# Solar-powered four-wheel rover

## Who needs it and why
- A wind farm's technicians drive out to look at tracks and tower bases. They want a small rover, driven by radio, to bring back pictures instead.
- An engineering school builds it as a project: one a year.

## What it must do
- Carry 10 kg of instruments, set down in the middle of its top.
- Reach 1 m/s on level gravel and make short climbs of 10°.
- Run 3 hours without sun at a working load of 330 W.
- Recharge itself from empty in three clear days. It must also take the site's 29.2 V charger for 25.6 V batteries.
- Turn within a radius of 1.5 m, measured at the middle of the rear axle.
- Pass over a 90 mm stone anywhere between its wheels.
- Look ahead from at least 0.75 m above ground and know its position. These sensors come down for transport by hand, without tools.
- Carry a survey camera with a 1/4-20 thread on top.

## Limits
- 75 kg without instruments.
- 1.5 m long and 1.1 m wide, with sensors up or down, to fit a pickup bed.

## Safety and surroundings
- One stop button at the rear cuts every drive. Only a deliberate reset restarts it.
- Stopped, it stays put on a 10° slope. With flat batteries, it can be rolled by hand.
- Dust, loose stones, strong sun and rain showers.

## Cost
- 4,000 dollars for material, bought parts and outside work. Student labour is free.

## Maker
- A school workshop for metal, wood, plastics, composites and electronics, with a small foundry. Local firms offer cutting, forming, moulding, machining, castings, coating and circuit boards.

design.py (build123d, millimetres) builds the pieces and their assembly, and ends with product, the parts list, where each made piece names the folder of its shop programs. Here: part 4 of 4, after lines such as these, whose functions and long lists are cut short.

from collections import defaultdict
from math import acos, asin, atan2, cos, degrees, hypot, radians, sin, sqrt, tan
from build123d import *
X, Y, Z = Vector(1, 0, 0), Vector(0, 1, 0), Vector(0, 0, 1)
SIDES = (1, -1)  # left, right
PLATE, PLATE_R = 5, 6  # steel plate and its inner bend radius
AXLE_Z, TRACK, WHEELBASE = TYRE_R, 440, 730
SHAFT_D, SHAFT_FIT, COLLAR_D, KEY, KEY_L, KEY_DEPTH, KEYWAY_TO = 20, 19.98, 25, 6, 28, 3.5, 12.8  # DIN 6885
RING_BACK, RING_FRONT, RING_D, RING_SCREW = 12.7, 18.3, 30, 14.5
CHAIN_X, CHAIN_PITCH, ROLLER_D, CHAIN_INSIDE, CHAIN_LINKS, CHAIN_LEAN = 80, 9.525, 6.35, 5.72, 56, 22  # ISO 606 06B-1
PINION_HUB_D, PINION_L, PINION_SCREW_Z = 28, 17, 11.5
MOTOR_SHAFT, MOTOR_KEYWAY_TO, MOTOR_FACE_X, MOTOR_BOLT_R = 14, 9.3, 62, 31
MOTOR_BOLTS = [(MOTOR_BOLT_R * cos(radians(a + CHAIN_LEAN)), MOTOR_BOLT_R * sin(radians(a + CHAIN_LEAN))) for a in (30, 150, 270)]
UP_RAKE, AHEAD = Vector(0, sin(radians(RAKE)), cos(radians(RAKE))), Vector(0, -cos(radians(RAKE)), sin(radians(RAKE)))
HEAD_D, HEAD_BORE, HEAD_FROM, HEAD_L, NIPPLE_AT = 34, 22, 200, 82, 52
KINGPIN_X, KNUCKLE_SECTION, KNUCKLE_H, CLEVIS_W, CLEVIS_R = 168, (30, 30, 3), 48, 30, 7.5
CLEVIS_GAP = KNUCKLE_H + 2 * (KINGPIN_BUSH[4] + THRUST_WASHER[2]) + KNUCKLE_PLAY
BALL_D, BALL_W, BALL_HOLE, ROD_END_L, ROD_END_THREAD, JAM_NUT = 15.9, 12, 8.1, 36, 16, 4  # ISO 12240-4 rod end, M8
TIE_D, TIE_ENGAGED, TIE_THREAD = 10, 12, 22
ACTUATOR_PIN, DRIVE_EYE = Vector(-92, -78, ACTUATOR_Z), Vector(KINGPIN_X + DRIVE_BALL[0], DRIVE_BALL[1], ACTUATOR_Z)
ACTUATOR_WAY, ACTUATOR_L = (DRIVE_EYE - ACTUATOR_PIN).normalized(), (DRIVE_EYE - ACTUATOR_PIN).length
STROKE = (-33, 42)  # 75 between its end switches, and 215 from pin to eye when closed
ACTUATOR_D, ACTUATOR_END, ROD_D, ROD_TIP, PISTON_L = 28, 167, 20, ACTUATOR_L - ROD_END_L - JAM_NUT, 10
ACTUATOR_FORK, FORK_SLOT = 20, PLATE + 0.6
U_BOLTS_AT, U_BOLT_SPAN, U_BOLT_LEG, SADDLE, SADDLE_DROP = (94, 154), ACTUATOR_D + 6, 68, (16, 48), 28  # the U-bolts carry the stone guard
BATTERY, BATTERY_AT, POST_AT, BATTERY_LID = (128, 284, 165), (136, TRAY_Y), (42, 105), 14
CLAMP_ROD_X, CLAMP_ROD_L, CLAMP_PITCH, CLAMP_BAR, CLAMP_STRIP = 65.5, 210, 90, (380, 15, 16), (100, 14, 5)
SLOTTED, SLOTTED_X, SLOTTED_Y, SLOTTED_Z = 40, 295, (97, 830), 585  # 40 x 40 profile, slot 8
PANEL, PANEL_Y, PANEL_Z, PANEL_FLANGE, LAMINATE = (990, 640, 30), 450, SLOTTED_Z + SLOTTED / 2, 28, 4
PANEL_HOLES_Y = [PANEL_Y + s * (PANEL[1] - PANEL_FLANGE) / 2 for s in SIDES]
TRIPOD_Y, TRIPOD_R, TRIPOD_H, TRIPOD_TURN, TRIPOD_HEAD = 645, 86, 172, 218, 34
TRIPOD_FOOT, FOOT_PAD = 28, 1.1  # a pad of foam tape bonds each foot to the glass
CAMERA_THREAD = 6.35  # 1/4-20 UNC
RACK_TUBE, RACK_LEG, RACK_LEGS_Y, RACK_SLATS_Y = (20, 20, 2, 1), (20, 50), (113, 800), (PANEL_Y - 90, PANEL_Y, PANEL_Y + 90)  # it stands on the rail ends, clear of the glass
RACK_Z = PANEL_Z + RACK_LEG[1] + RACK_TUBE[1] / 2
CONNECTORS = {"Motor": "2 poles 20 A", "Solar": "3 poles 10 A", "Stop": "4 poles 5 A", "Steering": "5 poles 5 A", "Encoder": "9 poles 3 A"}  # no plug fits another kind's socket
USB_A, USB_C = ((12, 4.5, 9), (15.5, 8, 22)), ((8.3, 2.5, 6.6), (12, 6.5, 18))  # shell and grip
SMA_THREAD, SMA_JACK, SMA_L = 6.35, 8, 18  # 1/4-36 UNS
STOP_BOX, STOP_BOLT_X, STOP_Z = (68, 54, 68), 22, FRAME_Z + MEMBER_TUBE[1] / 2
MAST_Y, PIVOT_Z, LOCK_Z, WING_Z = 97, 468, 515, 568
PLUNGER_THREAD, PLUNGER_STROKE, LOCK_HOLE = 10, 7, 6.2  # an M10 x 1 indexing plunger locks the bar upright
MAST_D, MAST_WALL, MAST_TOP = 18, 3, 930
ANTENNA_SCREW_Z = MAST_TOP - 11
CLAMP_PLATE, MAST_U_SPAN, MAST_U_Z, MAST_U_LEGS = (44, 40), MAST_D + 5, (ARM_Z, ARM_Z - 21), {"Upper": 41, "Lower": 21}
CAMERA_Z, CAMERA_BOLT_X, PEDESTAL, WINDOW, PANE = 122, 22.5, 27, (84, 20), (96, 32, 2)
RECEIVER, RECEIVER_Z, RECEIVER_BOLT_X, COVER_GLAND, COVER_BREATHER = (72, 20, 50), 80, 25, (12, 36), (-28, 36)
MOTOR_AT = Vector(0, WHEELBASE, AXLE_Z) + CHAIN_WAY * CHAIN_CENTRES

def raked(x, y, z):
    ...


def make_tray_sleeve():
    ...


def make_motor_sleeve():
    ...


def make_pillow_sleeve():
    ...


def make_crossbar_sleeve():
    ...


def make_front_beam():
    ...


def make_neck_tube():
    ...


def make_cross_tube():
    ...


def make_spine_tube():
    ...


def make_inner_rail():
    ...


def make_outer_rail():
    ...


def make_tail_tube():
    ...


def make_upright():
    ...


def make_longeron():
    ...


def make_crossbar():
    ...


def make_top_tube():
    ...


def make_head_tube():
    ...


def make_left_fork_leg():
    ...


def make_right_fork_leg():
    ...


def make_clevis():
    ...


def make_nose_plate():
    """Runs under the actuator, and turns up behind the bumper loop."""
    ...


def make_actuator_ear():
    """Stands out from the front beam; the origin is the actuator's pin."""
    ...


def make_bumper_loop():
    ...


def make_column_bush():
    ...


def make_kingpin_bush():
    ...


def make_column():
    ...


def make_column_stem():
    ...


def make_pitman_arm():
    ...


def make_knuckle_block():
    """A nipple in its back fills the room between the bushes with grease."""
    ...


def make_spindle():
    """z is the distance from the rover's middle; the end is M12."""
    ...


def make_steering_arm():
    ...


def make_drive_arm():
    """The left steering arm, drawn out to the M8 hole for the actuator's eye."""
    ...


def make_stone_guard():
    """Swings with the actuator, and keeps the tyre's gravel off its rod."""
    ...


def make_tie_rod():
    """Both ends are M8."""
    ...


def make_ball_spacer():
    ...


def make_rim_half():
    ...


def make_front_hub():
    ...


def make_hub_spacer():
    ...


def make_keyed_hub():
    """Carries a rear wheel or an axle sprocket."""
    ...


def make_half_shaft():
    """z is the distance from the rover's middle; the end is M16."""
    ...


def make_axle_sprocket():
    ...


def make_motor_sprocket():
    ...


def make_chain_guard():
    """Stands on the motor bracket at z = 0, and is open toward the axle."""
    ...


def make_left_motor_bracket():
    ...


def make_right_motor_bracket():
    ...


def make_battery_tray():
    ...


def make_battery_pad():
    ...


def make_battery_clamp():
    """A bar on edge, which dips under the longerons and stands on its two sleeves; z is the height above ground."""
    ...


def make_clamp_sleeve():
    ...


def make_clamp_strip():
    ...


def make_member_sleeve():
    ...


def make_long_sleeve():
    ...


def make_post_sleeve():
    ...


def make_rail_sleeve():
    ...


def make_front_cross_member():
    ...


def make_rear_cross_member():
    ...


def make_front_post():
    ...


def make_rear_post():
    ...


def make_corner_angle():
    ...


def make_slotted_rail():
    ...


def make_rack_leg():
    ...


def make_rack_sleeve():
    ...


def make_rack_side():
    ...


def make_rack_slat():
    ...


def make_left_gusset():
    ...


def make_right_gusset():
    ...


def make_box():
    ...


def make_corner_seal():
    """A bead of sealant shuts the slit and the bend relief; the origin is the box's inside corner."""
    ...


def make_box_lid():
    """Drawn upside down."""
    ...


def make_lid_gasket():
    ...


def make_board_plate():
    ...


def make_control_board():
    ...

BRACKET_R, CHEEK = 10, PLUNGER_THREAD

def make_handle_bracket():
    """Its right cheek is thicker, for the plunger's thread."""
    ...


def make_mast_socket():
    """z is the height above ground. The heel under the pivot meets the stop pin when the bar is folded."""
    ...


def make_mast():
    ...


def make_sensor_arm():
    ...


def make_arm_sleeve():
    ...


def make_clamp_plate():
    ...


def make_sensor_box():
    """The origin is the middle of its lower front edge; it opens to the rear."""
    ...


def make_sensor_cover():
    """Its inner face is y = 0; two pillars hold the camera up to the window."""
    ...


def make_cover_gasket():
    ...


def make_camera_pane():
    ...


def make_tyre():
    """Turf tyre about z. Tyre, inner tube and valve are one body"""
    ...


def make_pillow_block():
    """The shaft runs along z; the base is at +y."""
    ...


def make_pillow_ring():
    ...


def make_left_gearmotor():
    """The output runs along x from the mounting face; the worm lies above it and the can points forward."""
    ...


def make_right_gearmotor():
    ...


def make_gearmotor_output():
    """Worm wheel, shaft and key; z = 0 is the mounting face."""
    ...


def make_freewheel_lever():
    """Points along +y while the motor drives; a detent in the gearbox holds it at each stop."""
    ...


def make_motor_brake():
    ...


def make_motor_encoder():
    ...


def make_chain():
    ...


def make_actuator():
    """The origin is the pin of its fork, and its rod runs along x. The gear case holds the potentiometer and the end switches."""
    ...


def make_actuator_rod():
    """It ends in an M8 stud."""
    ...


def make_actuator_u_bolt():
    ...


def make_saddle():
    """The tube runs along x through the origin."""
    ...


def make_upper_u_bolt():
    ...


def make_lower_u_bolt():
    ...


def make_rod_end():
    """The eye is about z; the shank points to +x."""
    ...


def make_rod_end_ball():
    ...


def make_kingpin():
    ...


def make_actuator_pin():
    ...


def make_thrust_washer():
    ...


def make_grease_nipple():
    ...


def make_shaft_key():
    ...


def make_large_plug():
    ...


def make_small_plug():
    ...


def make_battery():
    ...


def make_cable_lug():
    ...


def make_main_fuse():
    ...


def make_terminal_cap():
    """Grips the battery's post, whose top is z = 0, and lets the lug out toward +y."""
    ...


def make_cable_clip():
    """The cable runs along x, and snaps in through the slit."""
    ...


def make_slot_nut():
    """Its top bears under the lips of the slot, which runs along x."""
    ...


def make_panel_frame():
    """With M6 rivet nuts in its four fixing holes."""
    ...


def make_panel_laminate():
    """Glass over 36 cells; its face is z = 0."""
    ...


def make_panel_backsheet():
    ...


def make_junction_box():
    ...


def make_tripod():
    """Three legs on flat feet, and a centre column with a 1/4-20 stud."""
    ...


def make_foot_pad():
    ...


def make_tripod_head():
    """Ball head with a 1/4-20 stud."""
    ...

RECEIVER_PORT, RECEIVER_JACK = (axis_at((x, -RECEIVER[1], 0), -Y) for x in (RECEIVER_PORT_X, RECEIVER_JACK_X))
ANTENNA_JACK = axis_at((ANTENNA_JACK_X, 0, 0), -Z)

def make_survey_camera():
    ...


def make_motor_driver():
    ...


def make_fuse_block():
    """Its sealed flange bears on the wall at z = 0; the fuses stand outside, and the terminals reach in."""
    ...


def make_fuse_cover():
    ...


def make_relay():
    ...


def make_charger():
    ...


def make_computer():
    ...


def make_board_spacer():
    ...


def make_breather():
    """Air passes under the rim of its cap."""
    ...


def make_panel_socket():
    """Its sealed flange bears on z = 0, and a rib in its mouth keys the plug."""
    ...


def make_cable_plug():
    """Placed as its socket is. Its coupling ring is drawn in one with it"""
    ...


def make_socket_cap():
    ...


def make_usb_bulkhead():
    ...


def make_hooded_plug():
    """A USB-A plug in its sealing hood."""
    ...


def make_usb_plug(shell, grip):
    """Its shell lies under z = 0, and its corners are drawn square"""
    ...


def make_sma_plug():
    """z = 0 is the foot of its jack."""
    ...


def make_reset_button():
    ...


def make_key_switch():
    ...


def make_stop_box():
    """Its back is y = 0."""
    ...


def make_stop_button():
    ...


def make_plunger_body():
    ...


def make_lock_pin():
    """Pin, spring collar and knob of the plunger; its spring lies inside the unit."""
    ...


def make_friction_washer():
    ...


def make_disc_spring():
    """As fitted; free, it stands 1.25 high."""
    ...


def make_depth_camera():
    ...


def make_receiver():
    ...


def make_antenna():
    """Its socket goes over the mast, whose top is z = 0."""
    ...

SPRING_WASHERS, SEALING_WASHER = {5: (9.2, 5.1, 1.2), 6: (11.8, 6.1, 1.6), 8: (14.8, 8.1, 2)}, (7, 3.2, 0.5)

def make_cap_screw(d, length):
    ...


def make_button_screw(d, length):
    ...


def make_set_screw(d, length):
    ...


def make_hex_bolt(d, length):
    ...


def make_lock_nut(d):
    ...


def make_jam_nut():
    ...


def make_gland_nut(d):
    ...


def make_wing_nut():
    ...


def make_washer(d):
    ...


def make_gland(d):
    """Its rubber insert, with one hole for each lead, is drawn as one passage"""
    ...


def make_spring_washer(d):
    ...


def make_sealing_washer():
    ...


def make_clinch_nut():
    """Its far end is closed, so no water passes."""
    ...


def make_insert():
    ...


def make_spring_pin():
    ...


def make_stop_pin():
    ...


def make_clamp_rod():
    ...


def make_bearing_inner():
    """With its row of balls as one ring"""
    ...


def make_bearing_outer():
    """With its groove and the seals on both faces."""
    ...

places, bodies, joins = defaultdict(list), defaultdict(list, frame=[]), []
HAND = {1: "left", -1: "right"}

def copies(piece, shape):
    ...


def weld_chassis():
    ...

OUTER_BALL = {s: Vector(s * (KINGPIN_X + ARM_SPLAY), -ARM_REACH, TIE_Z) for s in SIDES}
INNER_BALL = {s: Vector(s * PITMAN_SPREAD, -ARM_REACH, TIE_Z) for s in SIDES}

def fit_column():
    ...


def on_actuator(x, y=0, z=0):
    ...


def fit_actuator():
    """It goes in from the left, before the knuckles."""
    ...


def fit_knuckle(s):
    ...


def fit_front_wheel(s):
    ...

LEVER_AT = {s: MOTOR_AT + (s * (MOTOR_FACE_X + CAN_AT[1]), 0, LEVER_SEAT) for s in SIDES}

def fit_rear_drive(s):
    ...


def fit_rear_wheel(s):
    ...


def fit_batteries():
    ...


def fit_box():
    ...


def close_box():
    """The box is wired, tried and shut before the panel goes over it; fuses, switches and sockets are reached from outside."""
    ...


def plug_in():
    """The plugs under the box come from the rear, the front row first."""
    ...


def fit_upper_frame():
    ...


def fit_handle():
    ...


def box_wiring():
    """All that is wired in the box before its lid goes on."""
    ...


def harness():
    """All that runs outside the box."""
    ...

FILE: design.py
if __name__ == "__main__":
    order = weld_chassis() + fit_column() + fit_actuator() + fit_knuckle(1) + fit_knuckle(-1) + fit_rear_drive(1) + fit_rear_drive(-1) + fit_batteries()
    order += fit_front_wheel(1) + fit_front_wheel(-1) + fit_rear_wheel(1) + fit_rear_wheel(-1) + fit_box() + close_box() + fit_upper_frame() + fit_handle() + plug_in()
    assembly = Compound(children=[
        *copies("Cross tube", make_cross_tube()),  # Cross tube
        *copies("Spine tube", make_spine_tube()),  # Spine tube
        *copies("Tail tube", make_tail_tube()),  # Tail tube
        *copies("Inner rail", make_inner_rail()),  # Inner rail
        *copies("Outer rail", make_outer_rail()),  # Outer rail
        *copies("Front beam", make_front_beam()),  # Front beam
        *copies("Neck tube", make_neck_tube()),  # Neck tube
        *copies("Clevis", make_clevis()),  # Clevis
        *copies("Nose plate", make_nose_plate()),  # Nose plate
        *copies("Actuator ear", make_actuator_ear()),  # Actuator ear
        *copies("Bumper loop", make_bumper_loop()),  # Bumper loop
        *copies("Upright", make_upright()),  # Upright
        *copies("Crossbar", make_crossbar()),  # Crossbar
        *copies("Longeron", make_longeron()),  # Longeron
        *copies("Head tube", make_head_tube()),  # Head tube
        *copies("Top tube", make_top_tube()),  # Top tube
        *copies("Left fork leg", make_left_fork_leg()),  # Left fork leg
        *copies("Right fork leg", make_right_fork_leg()),  # Right fork leg
        *copies("Tray sleeve", make_tray_sleeve()),  # Tray sleeve
        *copies("Pillow sleeve", make_pillow_sleeve()),  # Pillow sleeve
        *copies("Motor sleeve", make_motor_sleeve()),  # Motor sleeve
        *copies("Crossbar sleeve", make_crossbar_sleeve()),  # Crossbar sleeve
        *copies("Large plug", make_large_plug()),  # Large plug
        *copies("Small plug", make_small_plug()),  # Small plug
        *copies("Column bush", make_column_bush()),  # Column bush
        *copies("Grease nipple", make_grease_nipple()),  # Grease nipple
        *copies("Cable clip", make_cable_clip()),  # Cable clip
        *copies("Knuckle block", make_knuckle_block()),  # Knuckle block
        *copies("Spindle", make_spindle()),  # Spindle
        *copies("Drive arm", make_drive_arm()),  # Drive arm
        *copies("Kingpin bush", make_kingpin_bush()),  # Kingpin bush
        *copies("Kingpin", make_kingpin()),  # Kingpin
        *copies("Thrust washer", make_thrust_washer()),  # Thrust washer
        *copies("Lock nut M10", make_lock_nut(10)),  # Lock nut M10
        *copies("Steering arm", make_steering_arm()),  # Steering arm
        *copies("Column", make_column()),  # Column
        *copies("Pitman arm", make_pitman_arm()),  # Pitman arm
        *copies("Spring washer M6", make_spring_washer(6)),  # Spring washer M6
        *copies("Cap screw M6x16", make_cap_screw(6, 16)),  # Cap screw M6x16
        *copies("Tie rod", make_tie_rod()),  # Tie rod
        *copies("Jam nut", make_jam_nut()),  # Jam nut
        *copies("Rod end", make_rod_end()),  # Rod end
        *copies("Rod end ball", make_rod_end_ball()),  # Rod end ball
        *copies("Ball spacer", make_ball_spacer()),  # Ball spacer
        *copies("Button screw M8x40", make_button_screw(8, 40)),  # Button screw M8x40
        *copies("Button screw M8x20", make_button_screw(8, 20)),  # Button screw M8x20
        *copies("Cap screw M6x35", make_cap_screw(6, 35)),  # Cap screw M6x35
        *copies("Lock nut M6", make_lock_nut(6)),  # Lock nut M6
        *copies("Column stem", make_column_stem()),  # Column stem
        *copies("Spring pin", make_spring_pin()),  # Spring pin
        *copies("Actuator", make_actuator()),  # Actuator
        *copies("Actuator rod", make_actuator_rod()),  # Actuator rod
        *copies("Actuator pin", make_actuator_pin()),  # Actuator pin
        *copies("Button screw M6x12", make_button_screw(6, 12)),  # Button screw M6x12
        *copies("Button screw M5x10", make_button_screw(5, 10)),  # Button screw M5x10
        *copies("Actuator U-bolt", make_actuator_u_bolt()),  # Actuator U-bolt
        *copies("Saddle", make_saddle()),  # Saddle
        *copies("Stone guard", make_stone_guard()),  # Stone guard
        *copies("Keyed hub", make_keyed_hub()),  # Keyed hub
        *copies("Axle sprocket", make_axle_sprocket()),  # Axle sprocket
        *copies("Spring washer M8", make_spring_washer(8)),  # Spring washer M8
        *copies("Hex bolt M8x16", make_hex_bolt(8, 16)),  # Hex bolt M8x16
        *copies("Half shaft", make_half_shaft()),  # Half shaft
        *copies("Pillow block", make_pillow_block()),  # Pillow block
        *copies("Pillow ring", make_pillow_ring()),  # Pillow ring
        *copies("Set screw M6x5", make_set_screw(6, 5)),  # Set screw M6x5
        *copies("Shaft key", make_shaft_key()),  # Shaft key
        *copies("Set screw M6x12", make_set_screw(6, 12)),  # Set screw M6x12
        *copies("Washer M10", make_washer(10)),  # Washer M10
        *copies("Hex bolt M10x60", make_hex_bolt(10, 60)),  # Hex bolt M10x60
        *copies("Left gearmotor", make_left_gearmotor()),  # Left gearmotor
        *copies("Left output", make_gearmotor_output()),  # Left output
        *copies("Left brake", make_motor_brake()),  # Left brake
        *copies("Left encoder", make_motor_encoder()),  # Left encoder
        *copies("Left lever", make_freewheel_lever()),  # Left lever
        *copies("Left motor bracket", make_left_motor_bracket()),  # Left motor bracket
        *copies("Button screw M6x16", make_button_screw(6, 16)),  # Button screw M6x16
        *copies("Motor sprocket", make_motor_sprocket()),  # Motor sprocket
        *copies("Set screw M5x6", make_set_screw(5, 6)),  # Set screw M5x6
        *copies("Lock nut M8", make_lock_nut(8)),  # Lock nut M8
        *copies("Hex bolt M8x50", make_hex_bolt(8, 50)),  # Hex bolt M8x50
        *copies("Chain", make_chain()),  # Chain
        *copies("Chain guard", make_chain_guard()),  # Chain guard
        *copies("Cap screw M4x40", make_cap_screw(4, 40)),  # Cap screw M4x40
        *copies("Right gearmotor", make_right_gearmotor()),  # Right gearmotor
        *copies("Right output", make_gearmotor_output()),  # Right output
        *copies("Right brake", make_motor_brake()),  # Right brake
        *copies("Right encoder", make_motor_encoder()),  # Right encoder
        *copies("Right lever", make_freewheel_lever()),  # Right lever
        *copies("Right motor bracket", make_right_motor_bracket()),  # Right motor bracket

        *copies("Battery tray", make_battery_tray()),  # Battery tray
        *copies("Button screw M6x45", make_button_screw(6, 45)),  # Button screw M6x45
        *copies("Battery pad", make_battery_pad()),  # Battery pad
        *copies("Battery", make_battery()),  # Battery
        *copies("Battery clamp", make_battery_clamp()),  # Battery clamp
        *copies("Clamp strip", make_clamp_strip()),  # Clamp strip
        *copies("Clamp rod", make_clamp_rod()),  # Clamp rod
        *copies("Clamp sleeve", make_clamp_sleeve()),  # Clamp sleeve
        *copies("Main fuse", make_main_fuse()),  # Main fuse
        *copies("Cable lug", make_cable_lug()),  # Cable lug
        *copies("Hex bolt M6x10", make_hex_bolt(6, 10)),  # Hex bolt M6x10
        *copies("Terminal cap", make_terminal_cap()),  # Terminal cap
        *copies("Front hub", make_front_hub()),  # Front hub
        *copies("Bearing outer ring", make_bearing_outer()),  # Bearing outer ring
        *copies("Bearing inner ring", make_bearing_inner()),  # Bearing inner ring
        *copies("Hub spacer", make_hub_spacer()),  # Hub spacer
        *copies("Rim half", make_rim_half()),  # Rim half
        *copies("Tyre", make_tyre()),  # Tyre
        *copies("Washer M12", make_washer(12)),  # Washer M12
        *copies("Lock nut M12", make_lock_nut(12)),  # Lock nut M12
        *copies("Washer M16", make_washer(16)),  # Washer M16
        *copies("Lock nut M16", make_lock_nut(16)),  # Lock nut M16
        *copies("Box", make_box()),  # Box
        *copies("Corner seal", make_corner_seal()),  # Corner seal
        *copies("Clinch nut", make_clinch_nut()),  # Clinch nut
        *copies("Gland M16", make_gland(16)),  # Gland M16
        *copies("Gland nut M16", make_gland_nut(16)),  # Gland nut M16
        *copies("Breather", make_breather()),  # Breather
        *copies("Key switch", make_key_switch()),  # Key switch
        *copies("Reset button", make_reset_button()),  # Reset button
        *copies("Charge socket", make_panel_socket()),  # Charge socket
        *copies("Socket cap", make_socket_cap()),  # Socket cap
        *copies("Motor socket", make_panel_socket()),  # Motor socket
        *copies("Motor plug", make_cable_plug()),  # Motor plug
        *copies("Solar socket", make_panel_socket()),  # Solar socket
        *copies("Solar plug", make_cable_plug()),  # Solar plug
        *copies("Stop socket", make_panel_socket()),  # Stop socket
        *copies("Stop plug", make_cable_plug()),  # Stop plug
        *copies("Steering socket", make_panel_socket()),  # Steering socket
        *copies("Steering plug", make_cable_plug()),  # Steering plug
        *copies("Encoder socket", make_panel_socket()),  # Encoder socket
        *copies("Encoder plug", make_cable_plug()),  # Encoder plug
        *copies("USB bulkhead", make_usb_bulkhead()),  # USB bulkhead
        *copies("Gland nut M20", make_gland_nut(20)),  # Gland nut M20
        *copies("Hooded USB plug", make_hooded_plug()),  # Hooded USB plug
        *copies("USB plug", make_usb_plug(*USB_A)),  # USB plug
        *copies("USB-C plug", make_usb_plug(*USB_C)),  # USB-C plug
        *copies("SMA plug", make_sma_plug()),  # SMA plug
        *copies("Board plate", make_board_plate()),  # Board plate
        *copies("Motor driver", make_motor_driver()),  # Motor driver
        *copies("Button screw M4x8", make_button_screw(4, 8)),  # Button screw M4x8
        *copies("Fuse block", make_fuse_block()),  # Fuse block
        *copies("Fuse cover", make_fuse_cover()),  # Fuse cover
        *copies("Relay", make_relay()),  # Relay
        *copies("Charger", make_charger()),  # Charger
        *copies("Board spacer", make_board_spacer()),  # Board spacer
        *copies("Computer", make_computer()),  # Computer
        *copies("Cap screw M2.5x12", make_cap_screw(2.5, 12)),  # Cap screw M2.5x12
        *copies("Control board", make_control_board()),  # Control board
        *copies("Cap screw M3x12", make_cap_screw(3, 12)),  # Cap screw M3x12
        *copies("Button screw M6x40", make_button_screw(6, 40)),  # Button screw M6x40
        *copies("Front cross member", make_front_cross_member()),  # Front cross member
        *copies("Long sleeve", make_long_sleeve()),  # Long sleeve
        *copies("Member sleeve", make_member_sleeve()),  # Member sleeve
        *copies("Corner angle", make_corner_angle()),  # Corner angle
        *copies("Front post", make_front_post()),  # Front post
        *copies("Post sleeve", make_post_sleeve()),  # Post sleeve
        *copies("Handle bracket", make_handle_bracket()),  # Handle bracket
        *copies("Stop pin", make_stop_pin()),  # Stop pin
        *copies("Cap screw M6x85", make_cap_screw(6, 85)),  # Cap screw M6x85
        *copies("Rear cross member", make_rear_cross_member()),  # Rear cross member
        *copies("Rear post", make_rear_post()),  # Rear post
        *copies("Stop box", make_stop_box()),  # Stop box
        *copies("Stop button", make_stop_button()),  # Stop button
        *copies("Slotted rail", make_slotted_rail()),  # Slotted rail
        *copies("Slot nut", make_slot_nut()),  # Slot nut
        *copies("Rail sleeve", make_rail_sleeve()),  # Rail sleeve
        *copies("Cap screw M6x40", make_cap_screw(6, 40)),  # Cap screw M6x40
        *copies("Left gusset", make_left_gusset()),  # Left gusset
        *copies("Right gusset", make_right_gusset()),  # Right gusset
        *copies("Panel laminate", make_panel_laminate()),  # Panel laminate
        *copies("Panel backsheet", make_panel_backsheet()),  # Panel backsheet
        *copies("Panel frame", make_panel_frame()),  # Panel frame
        *copies("Junction box", make_junction_box()),  # Junction box
        *copies("Rack side", make_rack_side()),  # Rack side
        *copies("Rack sleeve", make_rack_sleeve()),  # Rack sleeve
        *copies("Rack slat", make_rack_slat()),  # Rack slat
        *copies("Button screw M6x50", make_button_screw(6, 50)),  # Button screw M6x50
        *copies("Rack leg", make_rack_leg()),  # Rack leg
        *copies("Cap screw M6x80", make_cap_screw(6, 80)),  # Cap screw M6x80
        *copies("Foot pad", make_foot_pad()),  # Foot pad
        *copies("Tripod", make_tripod()),  # Tripod
        *copies("Tripod head", make_tripod_head()),  # Tripod head
        *copies("Survey camera", make_survey_camera()),  # Survey camera
        *copies("Mast socket", make_mast_socket()),  # Mast socket
        *copies("Friction washer", make_friction_washer()),  # Friction washer
        *copies("Mast", make_mast()),  # Mast
        *copies("Button screw M5x35", make_button_screw(5, 35)),  # Button screw M5x35
        *copies("Spring washer M5", make_spring_washer(5)),  # Spring washer M5
        *copies("Wing nut", make_wing_nut()),  # Wing nut
        *copies("Upper U-bolt", make_upper_u_bolt()),  # Upper U-bolt
        *copies("Lower U-bolt", make_lower_u_bolt()),  # Lower U-bolt
        *copies("Clamp plate", make_clamp_plate()),  # Clamp plate
        *copies("Sensor arm", make_sensor_arm()),  # Sensor arm
        *copies("Arm sleeve", make_arm_sleeve()),  # Arm sleeve
        *copies("Lock nut M5", make_lock_nut(5)),  # Lock nut M5
        *copies("Sensor box", make_sensor_box()),  # Sensor box
        *copies("Insert", make_insert()),  # Insert
        *copies("Camera pane", make_camera_pane()),  # Camera pane
        *copies("Split gland", make_gland(25)),  # Split gland
        *copies("Gland nut M25", make_gland_nut(25)),  # Gland nut M25
        *copies("Sensor cover", make_sensor_cover()),  # Sensor cover
        *copies("Cover gasket", make_cover_gasket()),  # Cover gasket
        *copies("Depth camera", make_depth_camera()),  # Depth camera
        *copies("Receiver", make_receiver()),  # Receiver
        *copies("Sealing washer", make_sealing_washer()),  # Sealing washer
        *copies("Cap screw M3x35", make_cap_screw(3, 35)),  # Cap screw M3x35
        *copies("Cap screw M3x8", make_cap_screw(3, 8)),  # Cap screw M3x8
        *copies("Antenna", make_antenna()),  # Antenna
        *copies("Washer M8", make_washer(8)),  # Washer M8
        *copies("Disc spring", make_disc_spring()),  # Disc spring
        *copies("Cap screw M8x55", make_cap_screw(8, 55)),  # Cap screw M8x55
        *copies("Plunger body", make_plunger_body()),  # Plunger body
        *copies("Lock pin", make_lock_pin()),  # Lock pin
        *copies("Box lid", make_box_lid()),  # Box lid
        *copies("Lid gasket", make_lid_gasket()),  # Lid gasket
    ])

    def made(material, finish, *names, **more):
        return {name: {"folder": name.lower().replace(" ", "_"), "material": material, "finish": finish, **more} for name in names}

    def bought(what, finish, material, grams=None, threads=(), **more):
        return {"bought": what, "finish": finish, "material": material, **({"grams": grams} if grams else {}), **({"threads": list(threads)} if threads else {}), **more}

    def thread(d, start, way, length, male=False, pitch=None):
        pitch = pitch or {2.5: 0.45, 3: 0.5, 4: 0.7, 5: 0.8, 6: 1, 8: 1.25, 10: 1.5, 12: 1.75, 16: 2, SMA_THREAD: 25.4 / 36}[d]
        return {"male": male, "d": d, "pitch": pitch, "from": list(Vector(start)), "to": list(Vector(start) + way * length)}

    SILVER, ALLOY, BLACK, STEEL = "#c9ccd0 paint", "aluminium", "black plastic", "mild steel S235"
    STANDARDS = {"Cap screw": "ISO4762", "Button screw": "ISO7380", "Hex bolt": "ISO4017", "Set screw": "ISO4026", "Lock nut": "ISO7040", "Washer": "ISO7089", "Gland": "GLAND"}
    WHEEL = "cart wheel 13x5.00-6, complete with turf tyre, tube, valve and two-piece steel rim, four holes on 66"
    PILLOW, ROD_END = "pillow block bearing UCP204, sealed", "rod end SI8 M8"
    ACTUATOR = "linear actuator 24 V 500 N 75 mm 25 mm/s, self-locking to 2000 N, with end switches, potentiometer, rear fork and M8 stud"
    FUSES = "sealed through-wall blade fuse box 32 V 60 A with negative bar and snap-on cover; fuses 30, 7.5, 10 and 10 A"
    PLUNGER = "spring-loaded indexing plunger M10x1, hardened pin 6, stroke 7"
    SOLAR, STOP = "solar panel 100 W 18 V 990x640x30", "emergency stop station, 22 mm mushroom button, NC contact 24 V 6 A, brass fixing inserts"
    SOCKET_THREADS, COUPLING = [thread(16, (0, 0, 0), -Z, 12, True, 1.5), thread(16, (0, 0, 4), Z, 9, True, 1)], [thread(16, (0, 0, 4), Z, 9, pitch=1)]

    pieces = {
        **made(STEEL, SILVER, "Cross tube", "Spine tube", "Tail tube", "Inner rail", "Outer rail", "Front beam", "Neck tube", "Nose plate", "Bumper loop", "Upright", "Crossbar", "Longeron", "Head tube", "Top tube", "Left fork leg", "Right fork leg"),
        **made(STEEL, SILVER, "Tray sleeve", "Motor sleeve", "Pillow sleeve", "Crossbar sleeve"),
        **made("structural steel S355", SILVER, "Clevis", "Actuator ear"),
        **made(STEEL, "zinc steel", "Knuckle block"),
        **made("structural steel S355", "zinc steel", "Spindle", "Drive arm", "Steering arm", "Pitman arm"),
        **made(STEEL, "black paint", "Left motor bracket", "Right motor bracket"),
        **made("stainless steel 303", "stainless steel", "Column stem", "Tie rod", "Ball spacer", "Hub spacer"),
        **made("steel C45", "blackened steel", "Half shaft", "Axle sprocket"),
        **made("aluminium 6061-T6", ALLOY, "Column", "Front hub", "Keyed hub", "Board plate", "Member sleeve", "Long sleeve", "Post sleeve", "Rail sleeve", "Arm sleeve", "Rack sleeve", "Rack leg", "Mast"),
        **made("aluminium 6061-T6", "black paint", "Battery clamp", "Clamp sleeve"),
        **made("aluminium 6061-T6", "#4a4b4d paint", "Handle bracket", "Mast socket"),
        **made("aluminium 6063-T6", ALLOY, "Front cross member", "Rear cross member", "Front post", "Rear post", "Corner angle", "Slotted rail", "Rack side", "Rack slat", "Sensor arm"),
        **made("aluminium 5052-H32", ALLOY, "Battery tray", "Left gusset", "Right gusset", "Clamp plate", "Stone guard"),
        **made("aluminium 5052-H32", "#8b908f paint", "Box", "Box lid"),
        **made("rubber EPDM", "black rubber", "Battery pad"),
        **made("foam", "black rubber", "Lid gasket", "Cover gasket", "Clamp strip"),
        **made("ASA", "#cfd3d4 plastic", "Sensor box", "Sensor cover"),
        **made("ASA", BLACK, "Chain guard"),
        **made("acrylic", "clear", "Camera pane"),
        **made("FR4", "green plastic", "Control board"),
        **{name: {"bought": f"{STANDARDS[kind]} {size}", "finish": BLACK if kind == "Gland" else "zinc steel"} for name in places for kind, _, size in [name.rpartition(" ")] if kind in STANDARDS},
        **{name: {"bought": what} for name, what in (("Jam nut", "ISO4035 M8"), ("Wing nut", "DIN315 M5"), ("Insert", "INSERT M3x5"), ("Clamp rod", f"ROD M6x{CLAMP_ROD_L}"), ("Sealing washer", "NYLON M3"))},
        **{f"Bearing {ring} ring": bought("sealed ball bearing 6202-2RS 15x35x11", "steel", "bearing steel 100Cr6") for ring in ("inner", "outer")},
        **{f"Gland nut M{d}": bought(f"gland lock nut M{d}x1.5", BLACK, "PA6", threads=[thread(d, (0, 0, 0), Z, 4, pitch=1.5)]) for d in (16, 20, 25)},
        **{f"Spring washer M{d}": bought(f"spring lock washer DIN 127 B {d}", "zinc steel", "spring steel") for d in SPRING_WASHERS},
        **{f"{which} U-bolt": bought(f"U-bolt M5 for 18 mm tube, legs {leg}", "zinc steel", STEEL, threads=[thread(5, (s * MAST_U_SPAN / 2, 0, -leg), Z, 15, True) for s in SIDES]) for which, leg in MAST_U_LEGS.items()},
        **{f"{kind} socket": bought(f"keyed panel socket connector IP67, {poles}", BLACK, "PA6", 12, SOCKET_THREADS) for kind, poles in (*CONNECTORS.items(), ("Charge", "6 poles 5 A, three in parallel for each lead of a 29.2 V charger"))},
        **{f"{kind} plug": bought(f"keyed cable plug connector IP67, {poles}", BLACK, "PA6", 18, COUPLING) for kind, poles in CONNECTORS.items()},
        "Socket cap": bought("sealing cap for a panel socket", BLACK, "PA6", threads=COUPLING),
        "USB bulkhead": bought("USB-A bulkhead socket connector IP67 with a lead of 0.2 m", BLACK, "PA6", 15, [thread(20, (0, 0, 0), -Z, 12, True, 1.5), thread(20, (0, 0, 4), Z, 8, True, 1)]),
        "Hooded USB plug": bought("USB-A plug connector with IP67 hood", BLACK, "PA6", 18, [thread(20, (0, 0, 4), Z, 8, pitch=1)]),
        "USB plug": bought("moulded USB-A plug connector", "#d9dad6 plastic", "PVC", 6),
        "USB-C plug": bought("moulded USB-C plug connector", "#d9dad6 plastic", "PVC", 3),
        "SMA plug": bought("SMA plug connector for 3 mm coaxial cable", "brass", "brass C360", threads=[thread(SMA_THREAD, (0, 0, 3), Z, SMA_JACK - 3)]),
        "Split gland": bought("split cable gland M25x1.5 IP66 for three leads with their plugs on", "light grey plastic", "PA6", threads=[thread(25, (0, 0, 0), -Z, 8, True, 1.5)]),
        "Column bush": bought("oiled sintered bronze flanged bush ISO 2795 16x22x20", "bronze", "phosphor bronze"),
        "Kingpin bush": bought("oiled sintered bronze flanged bush ISO 2795 12x17x16", "bronze", "phosphor bronze"),
        "Thrust washer": bought("stainless shim washer 12x24x0.8", "stainless steel", "stainless steel 304"),
        "Friction washer": bought("friction washer 28x8.2x3 of moulded brake lining", "#4a4b4d plastic", "phenolic"),
        "Disc spring": bought("disc spring DIN 2093 A 16", "blackened steel", "spring steel"),
        "Spring pin": bought("slotted spring pin ISO 8752 6x30", "blackened steel", "spring steel"),
        "Stop pin": bought("hardened dowel pin ISO 8734 10x40", "steel", "bearing steel 100Cr6"),
        "Clinch nut": bought("blind self-clinching nut M4", "stainless steel", "stainless steel 303", threads=[thread(4, (0, 0, -1.4), Z, 7.9)]),
        "Corner seal": bought("bead of neutral-cure silicone sealant", "#8b908f rubber", "silicone"),
        "Cable clip": bought("adhesive snap-in cable clip, 9 mm eye", BLACK, "PA6"),
        "Terminal cap": bought("insulating cap for a 16 mm battery post", "black rubber", "rubber EPDM"),
        "Tyre": bought(WHEEL, "#2b2b2d rubber", "rubber NR", 1750),
        "Rim half": bought(WHEEL, "#70777f paint", "steel DC01"),
        "Motor sprocket": bought("sprocket 06B-1, 14 hardened teeth, bore 14 with keyway 5 D10 and M5 hole", "blackened steel", "steel C45", threads=[thread(5, (0, MOTOR_SHAFT / 2, PINION_SCREW_Z), Y, (PINION_HUB_D - MOTOR_SHAFT) / 2)]),
        "Pillow block": bought(PILLOW, "#26282b paint", "cast iron", 490),
        "Pillow ring": bought(PILLOW, "steel", "bearing steel 100Cr6", 150, [thread(6, (-SHAFT_D / 2, 0, RING_SCREW), -X, 5)]),
        "Chain": bought("roller chain 06B-1, 56 links with connecting link", "blackened steel", "steel C45", 220),
        "Shaft key": bought("parallel key DIN 6885 A 6x6x28", "steel", "steel C45"),
        "Kingpin": bought("stainless shoulder screw ISO 7379 12x65 M10", "stainless steel", "stainless steel 304", threads=[thread(10, (0, 0, -CLEVIS_GAP - 2 * PLATE), -Z, 16, True)]),
        "Actuator pin": bought("stainless shoulder screw ISO 7379 8x20 M6", "stainless steel", "stainless steel 304", threads=[thread(6, (0, 0, -ACTUATOR_FORK), -Z, 11, True)]),
        "Rod end": bought(ROD_END, "zinc steel", "steel C45", 38, [thread(8, (ROD_END_L, 0, 0), -X, ROD_END_THREAD)]),
        "Rod end ball": bought(ROD_END, "chrome", "bearing steel 100Cr6", 10),
        "Actuator": bought(ACTUATOR, ALLOY, "aluminium 6063-T6", 720),
        "Actuator rod": bought(ACTUATOR, "chrome", "stainless steel 304", 170, [thread(8, (ROD_TIP, 0, 0), X, JAM_NUT + TIE_ENGAGED, True)]),
        "Actuator U-bolt": bought("U-bolt M6 for 28 mm tube", "zinc steel", STEEL, threads=[thread(6, (s * U_BOLT_SPAN / 2, 0, -U_BOLT_LEG), Z, 55, True) for s in SIDES]),
        "Saddle": bought("U-bolt saddle for 28 mm tube", ALLOY, "aluminium A380"),
        "Grease nipple": bought("grease nipple DIN 71412 M6", "blackened steel", STEEL, threads=[thread(6, (0, 0, 0), -Z, 5, True)]),
        "Large plug": bought("ribbed tube plug 30x30", "light grey plastic", "LDPE"),
        "Small plug": bought("ribbed tube plug 25x25", "light grey plastic", "LDPE"),
        "Battery": bought("LiFePO4 battery 12.8 V 45 Ah with protection board (BMS) and thermistor", "#1f3f85 plastic", "ABS", 5500, [thread(6, (s * POST_AT[0], POST_AT[1], BATTERY[2] + 3), -Z, 12) for s in SIDES]),
        "Cable lug": bought("insulated ring terminal M6 for 6 mm2", "tin", "copper"),
        "Main fuse": bought("battery terminal fuse 58 V 40 A with holder", "#7a1d1d plastic", "PA6", 45),
        "Slot nut": bought("T-slot nut M6, slot 8", "zinc steel", STEEL, threads=[thread(6, (0, 0, 2), -Z, 7.7)]),
        "Panel frame": bought(SOLAR, "#e6e8ea paint", "aluminium 6063-T6", 1200, [thread(6, (s * SLOTTED_X, y - PANEL_Y, 0), Z, 11) for s in SIDES for y in PANEL_HOLES_Y]),
        "Panel laminate": bought(SOLAR, "#16234a plastic", "glass", 4900),
        "Panel backsheet": bought(SOLAR, "white plastic", "PET", 300),
        "Junction box": bought(SOLAR, BLACK, "PC", 100),
        "Foot pad": bought(f"die-cut pad of double-sided outdoor acrylic foam tape {TRIPOD_FOOT}x{FOOT_PAD}", "grey rubber", "foam"),
        "Tripod": bought("table tripod with flat metal feet", ALLOY, "aluminium 6063-T6", 190, [thread(CAMERA_THREAD, (0, 0, TRIPOD_H), Z, 5, True, 1.27)]),
        "Tripod head": bought("mini ball head 1/4-20", BLACK, "aluminium 6061-T6", 70, [thread(CAMERA_THREAD, (0, 0, TRIPOD_HEAD), Z, 5, True, 1.27), thread(CAMERA_THREAD, (0, 0, 0), Z, 6, pitch=1.27)]),
        "Survey camera": bought("weatherproof USB camera 5 V 2 W with sealed socket", BLACK, "PC", 120, [thread(CAMERA_THREAD, (0, 0, 0), Z, 7, pitch=1.27)]),
        "Motor driver": bought("two-channel DC motor driver 24 V 2 x 25 A with current outputs, its limit set to 13 A a channel", "#2a2d31 paint", "aluminium 6063-T6", 190),
        "Fuse block": bought(FUSES, BLACK, "PA6", 160),
        "Fuse cover": bought(FUSES, BLACK, "PC", 25),
        "Relay": bought("power relay 24 V 60 A with coil diode", BLACK, "PA6", 60),
        "Charger": bought("boost MPPT solar charge controller 25.6 V 8 A", "#2f6db3 plastic", "ABS", 190),
        "Computer": bought("single-board computer 5 V 8 W with heat sink", "green plastic", "FR4", 55),
        "Board spacer": bought("nylon spacer 6x3.2x7", "white plastic", "PA6"),
        "Breather": bought("membrane vent plug M16x1.5", "#8b908f plastic", "PA6", threads=[thread(16, (0, 0, 0), -Z, 8, True, 1.5)]),
        "Key switch": bought("key switch 16 mm 24 V 10 A", "chrome", "zinc", 30, [thread(16, (0, 0, 0), -Z, 12, True, 1.5)]),
        "Reset button": bought("sealed push button 16 mm, NO contact 24 V 2 A", "stainless steel", "stainless steel 303", 20, [thread(16, (0, 0, 0), -Z, 12, True, 1.5)]),
        "Stop box": bought(STOP, "yellow plastic", "PC", 130, [thread(6, (s * STOP_BOLT_X, 0, 0), Y, 13) for s in SIDES]),
        "Stop button": bought(STOP, "red plastic", "PC", 30),
        "Plunger body": bought(PLUNGER, "zinc steel", STEEL, threads=[thread(PLUNGER_THREAD, (0, 0, 0), -Z, CHEEK - 0.2, True, 1)]),
        "Lock pin": bought(PLUNGER, "stainless steel", "stainless steel 420"),
        "Depth camera": bought("stereo depth camera USB 5 V 2 W", "dark grey paint", "aluminium 6061-T6", 75, [thread(3, (s * CAMERA_BOLT_X, 0, 0), -Y, 7) for s in SIDES]),
        "Receiver": bought("GNSS receiver with radio link, USB 5 V 1 W", BLACK, "ABS", 70, [thread(3, (s * RECEIVER_BOLT_X, 0, 0), -Y, 7) for s in SIDES] + [thread(SMA_THREAD, RECEIVER_JACK.position, -Y, SMA_JACK, True)]),
        "Antenna": bought("GNSS antenna with 18 mm pole socket and brass screw insert", "white plastic", "ASA", 110, [thread(5, (0, -15, ANTENNA_SCREW_Z - MAST_TOP), Y, 6), thread(SMA_THREAD, ANTENNA_JACK.position, -Z, SMA_JACK, True)]),
    }
    for s in SIDES:
        hand = HAND[s].title()
        unit = f"DC motor 24 V 120 W with 18:1 worm gearbox, freewheel lever, spring-applied brake, thermal switch and encoder, {HAND[s]} hand"
        pieces[f"{hand} gearmotor"] = bought(unit, "#1d1e20 paint", "aluminium A380", 1850, [thread(6, (0, y, z), X * -s, 14) for y, z in MOTOR_BOLTS])
        pieces[f"{hand} output"] = bought(unit, "steel", "steel C45", 280)
        pieces[f"{hand} brake"] = bought(unit, "#1d1e20 paint", STEEL, 280)
        pieces[f"{hand} encoder"] = bought(unit, BLACK, "PA6", 30)
        pieces[f"{hand} lever"] = bought(unit, "blackened steel", STEEL, 35)

    joints = [
        {"name": "actuator", "type": "hinge", "on": "frame", "moves": "actuator", "at": ACTUATOR_PIN, "axis": Z},  # no range of its own: the drive arm swings it through 6 degrees
        {"name": "steer", "type": "slide", "on": "actuator", "moves": "actuator rod", "at": on_actuator(ACTUATOR_END).position, "axis": ACTUATOR_WAY, "range": STROKE},  # the outer wheel turns 30 degrees and the inner 34
        {"name": "column", "type": "hinge", "on": "frame", "moves": "column", "at": raked(0, 0, HEAD_FROM), "axis": UP_RAKE},  # no range of its own: the tie rods swing it 28 degrees each way
        {"name": "lock pin", "type": "slide", "on": "frame", "moves": "lock pin", "at": [0, MAST_Y, LOCK_Z], "axis": -X, "range": [0, PLUNGER_STROKE], "holds_by": ["Plunger body-1", "Lock pin-1"]},
        {"name": "handle", "type": "hinge", "on": "frame", "moves": "handle", "at": [0, MAST_Y, PIVOT_Z], "axis": X, "range": [0, 90], "after": {"lock pin": PLUNGER_STROKE}, "holds_by": ["Lock pin-1", "Mast socket-1"]},
    ]
    loops = [{"between": ["actuator rod", "left knuckle"], "type": "ball", "at": DRIVE_EYE, "axis": Z}]
    couples, drives = [], [{"joint": "steer", "by": ["Actuator-1", "Actuator rod-1"], "rated": 500, "peak": 700, "speed": 25}]  # on a lever of 50 to 71: 25 N m or more at the kingpin
    for k, s in enumerate(SIDES, 1):
        hand = HAND[s]
        joints += [
            {"name": f"{hand} kingpin", "type": "hinge", "on": "frame", "moves": f"{hand} knuckle", "at": [s * KINGPIN_X, 0, AXLE_Z], "axis": Z},  # the actuator's stroke limits it and the tie rod's ball
            {"name": f"{hand} tie rod", "type": "ball", "on": f"{hand} knuckle", "moves": f"{hand} tie rod", "at": OUTER_BALL[s], "axis": Z},
            {"name": f"front {hand} wheel", "type": "hinge", "on": f"{hand} knuckle", "moves": f"front {hand} wheel", "at": [s * TRACK / 2, 0, AXLE_Z], "axis": X},
            {"name": f"rear {hand} wheel", "type": "hinge", "on": "frame", "moves": f"rear {hand} wheel", "at": [s * TRACK / 2, WHEELBASE, AXLE_Z], "axis": X},
            {"name": f"{hand} motor", "type": "hinge", "on": "frame", "moves": f"{hand} motor", "at": MOTOR_AT + X * s * CHAIN_X, "axis": X},
            {"name": f"{hand} freewheel", "type": "hinge", "on": "frame", "moves": f"{hand} freewheel", "at": LEVER_AT[s], "axis": Z * -s, "range": [0, 90], "holds_by": [f"{hand.title()} gearmotor-1", f"{hand.title()} lever-1"]},  # at 90 the wheel rolls free
        ]
        loops.append({"between": [f"{hand} tie rod", "column"], "type": "ball", "at": INNER_BALL[s], "axis": Z})
        couples.append({"follows": f"{hand} motor", "drive": f"rear {hand} wheel", "between": [f"Motor sprocket-{k}", f"Axle sprocket-{k}"], "belt": f"Chain-{k}"})
        # 0.38 N m at 3000 rpm, through 18:1 at 70% and 36:14 at 96%: 11.8 N m at 65 rpm, 1.1 m/s
        # With the payload, a wheel needs 8.5 N m on level gravel at 0.5 m/s2, and 16 for a short climb of 10 degrees
        drives.append({"joint": f"rear {hand} wheel", "by": [f"{hand.title()} gearmotor-1", f"{hand.title()} output-1"], "rated": 11, "peak": 25, "speed": 390, "brake": True})

    product = {
        "name": "Solar-powered four-wheel rover",
        "yearly": 1,
        "pieces": pieces,
        "bodies": bodies,
        "joins": joins,  # welds are MIG fillets
        "joints": joints,
        "stops": [{"joint": "handle", "at": at, "between": ["Mast socket-1", "Stop pin-1"]} for at in (0, 90)],  # each lies 0.3 degrees further, so that the lock pin finds its hole
        "loops": loops,
        "couples": couples,
        "drives": drives,
        "rolls": {"along": [0, -1, 0], "wheels": [[f"{end} {HAND[s]} wheel", tyre] for end in ("front", "rear") for s in SIDES for tyre in bodies[f"{end} {HAND[s]} wheel"] if tyre.startswith("Tyre")]},
        "tools": [{"on": "Rack slat-2", "at": [0, PANEL_Y, RACK_Z + 1.5 * RACK_TUBE[1]], "payload_kg": 10}],  # the middle of the rack, midway between the rails that bear it
        "carries": [{"on": ["Slotted rail-1", "Slotted rail-2"], "newtons": 100}],
        # Rails:
        #   battery 25.6 V, 40 A: two packs in series, main fuse on the post, 6 mm2 to the fuse block and its negative bar
        #   solar 18 V, 5.6 A: panel, 2.5 mm2 through the solar plug to the charger, which feeds the battery through F3 (10 A)
        #   charge 29.2 V, 8 A: a mains charger in the charge socket, 2.5 mm2 to F4 (10 A)
        #   drive 25.6 V, 30 A: F1, relay contact, 6 mm2 to the motor driver; the board precharges and reads it by a third wire to plug "relay"
        #   keyed 25.6 V, 7.5 A: F2, key switch, 1 mm2 to the control board, whose 5 A converter (2 A slow fuse) gives 5 V, 2.7 A to itself and the computer
        #   latched 25.6 V, 3 A (5 A slow fuse): from the keyed rail through the stop button and the board's latch relay to the relay's coil, the steering bridge and the brakes
        # Loads:
        #   left and right motor, limited to 13 A each: driver channels M1 and M2, a red and a black 2.5 mm2 lead each through its motor plug; signals and both currents on plug "driver"
        #   left and right brake, 0.35 A each: a switch on the control board, two-core lead through the encoder plug to plug "brake"
        #   left and right encoder and thermal switch: microcontroller and watchdog inputs, six-core lead through the encoder plug to plug "encoder"
        #   steering actuator, 2 A peak, and its potentiometer: bridge and analogue input, five-core lead through the steering plug to plug "steering"
        #   stop button: 2 x 0.75 mm2 through the stop plug to plug "stop"; it drops latch and relay, cuts all three drives and lets the brakes close
        #   reset button: two wires to plug "reset"; only it sets the latch, which a hung microcontroller, a hot motor or the computer, on a call by radio, also drops
        #   depth camera, receiver and survey camera: USB leads through the bulkheads to the computer; antenna: coaxial lead to the receiver
        # A multicore, USB or coaxial lead carries its own return and is drawn as one strand; the plugs on the board's headers aren't drawn
        "cables": box_wiring() + harness(),
        "order": order,
        "show": [
            {"move": {"roll": 600}, "seconds": 1},
            {"move": {"steer": STROKE[0]}, "seconds": 1.4},
            {"move": {"steer": STROKE[1]}, "seconds": 3},
            {"move": {"steer": 0}, "seconds": 1.7},
            {"move": {"roll": 0}, "seconds": 1},
        ],
        "spec": {"grams": 63000, "volts": 25.6, "watts": 330, "run_hours": 3},
    }
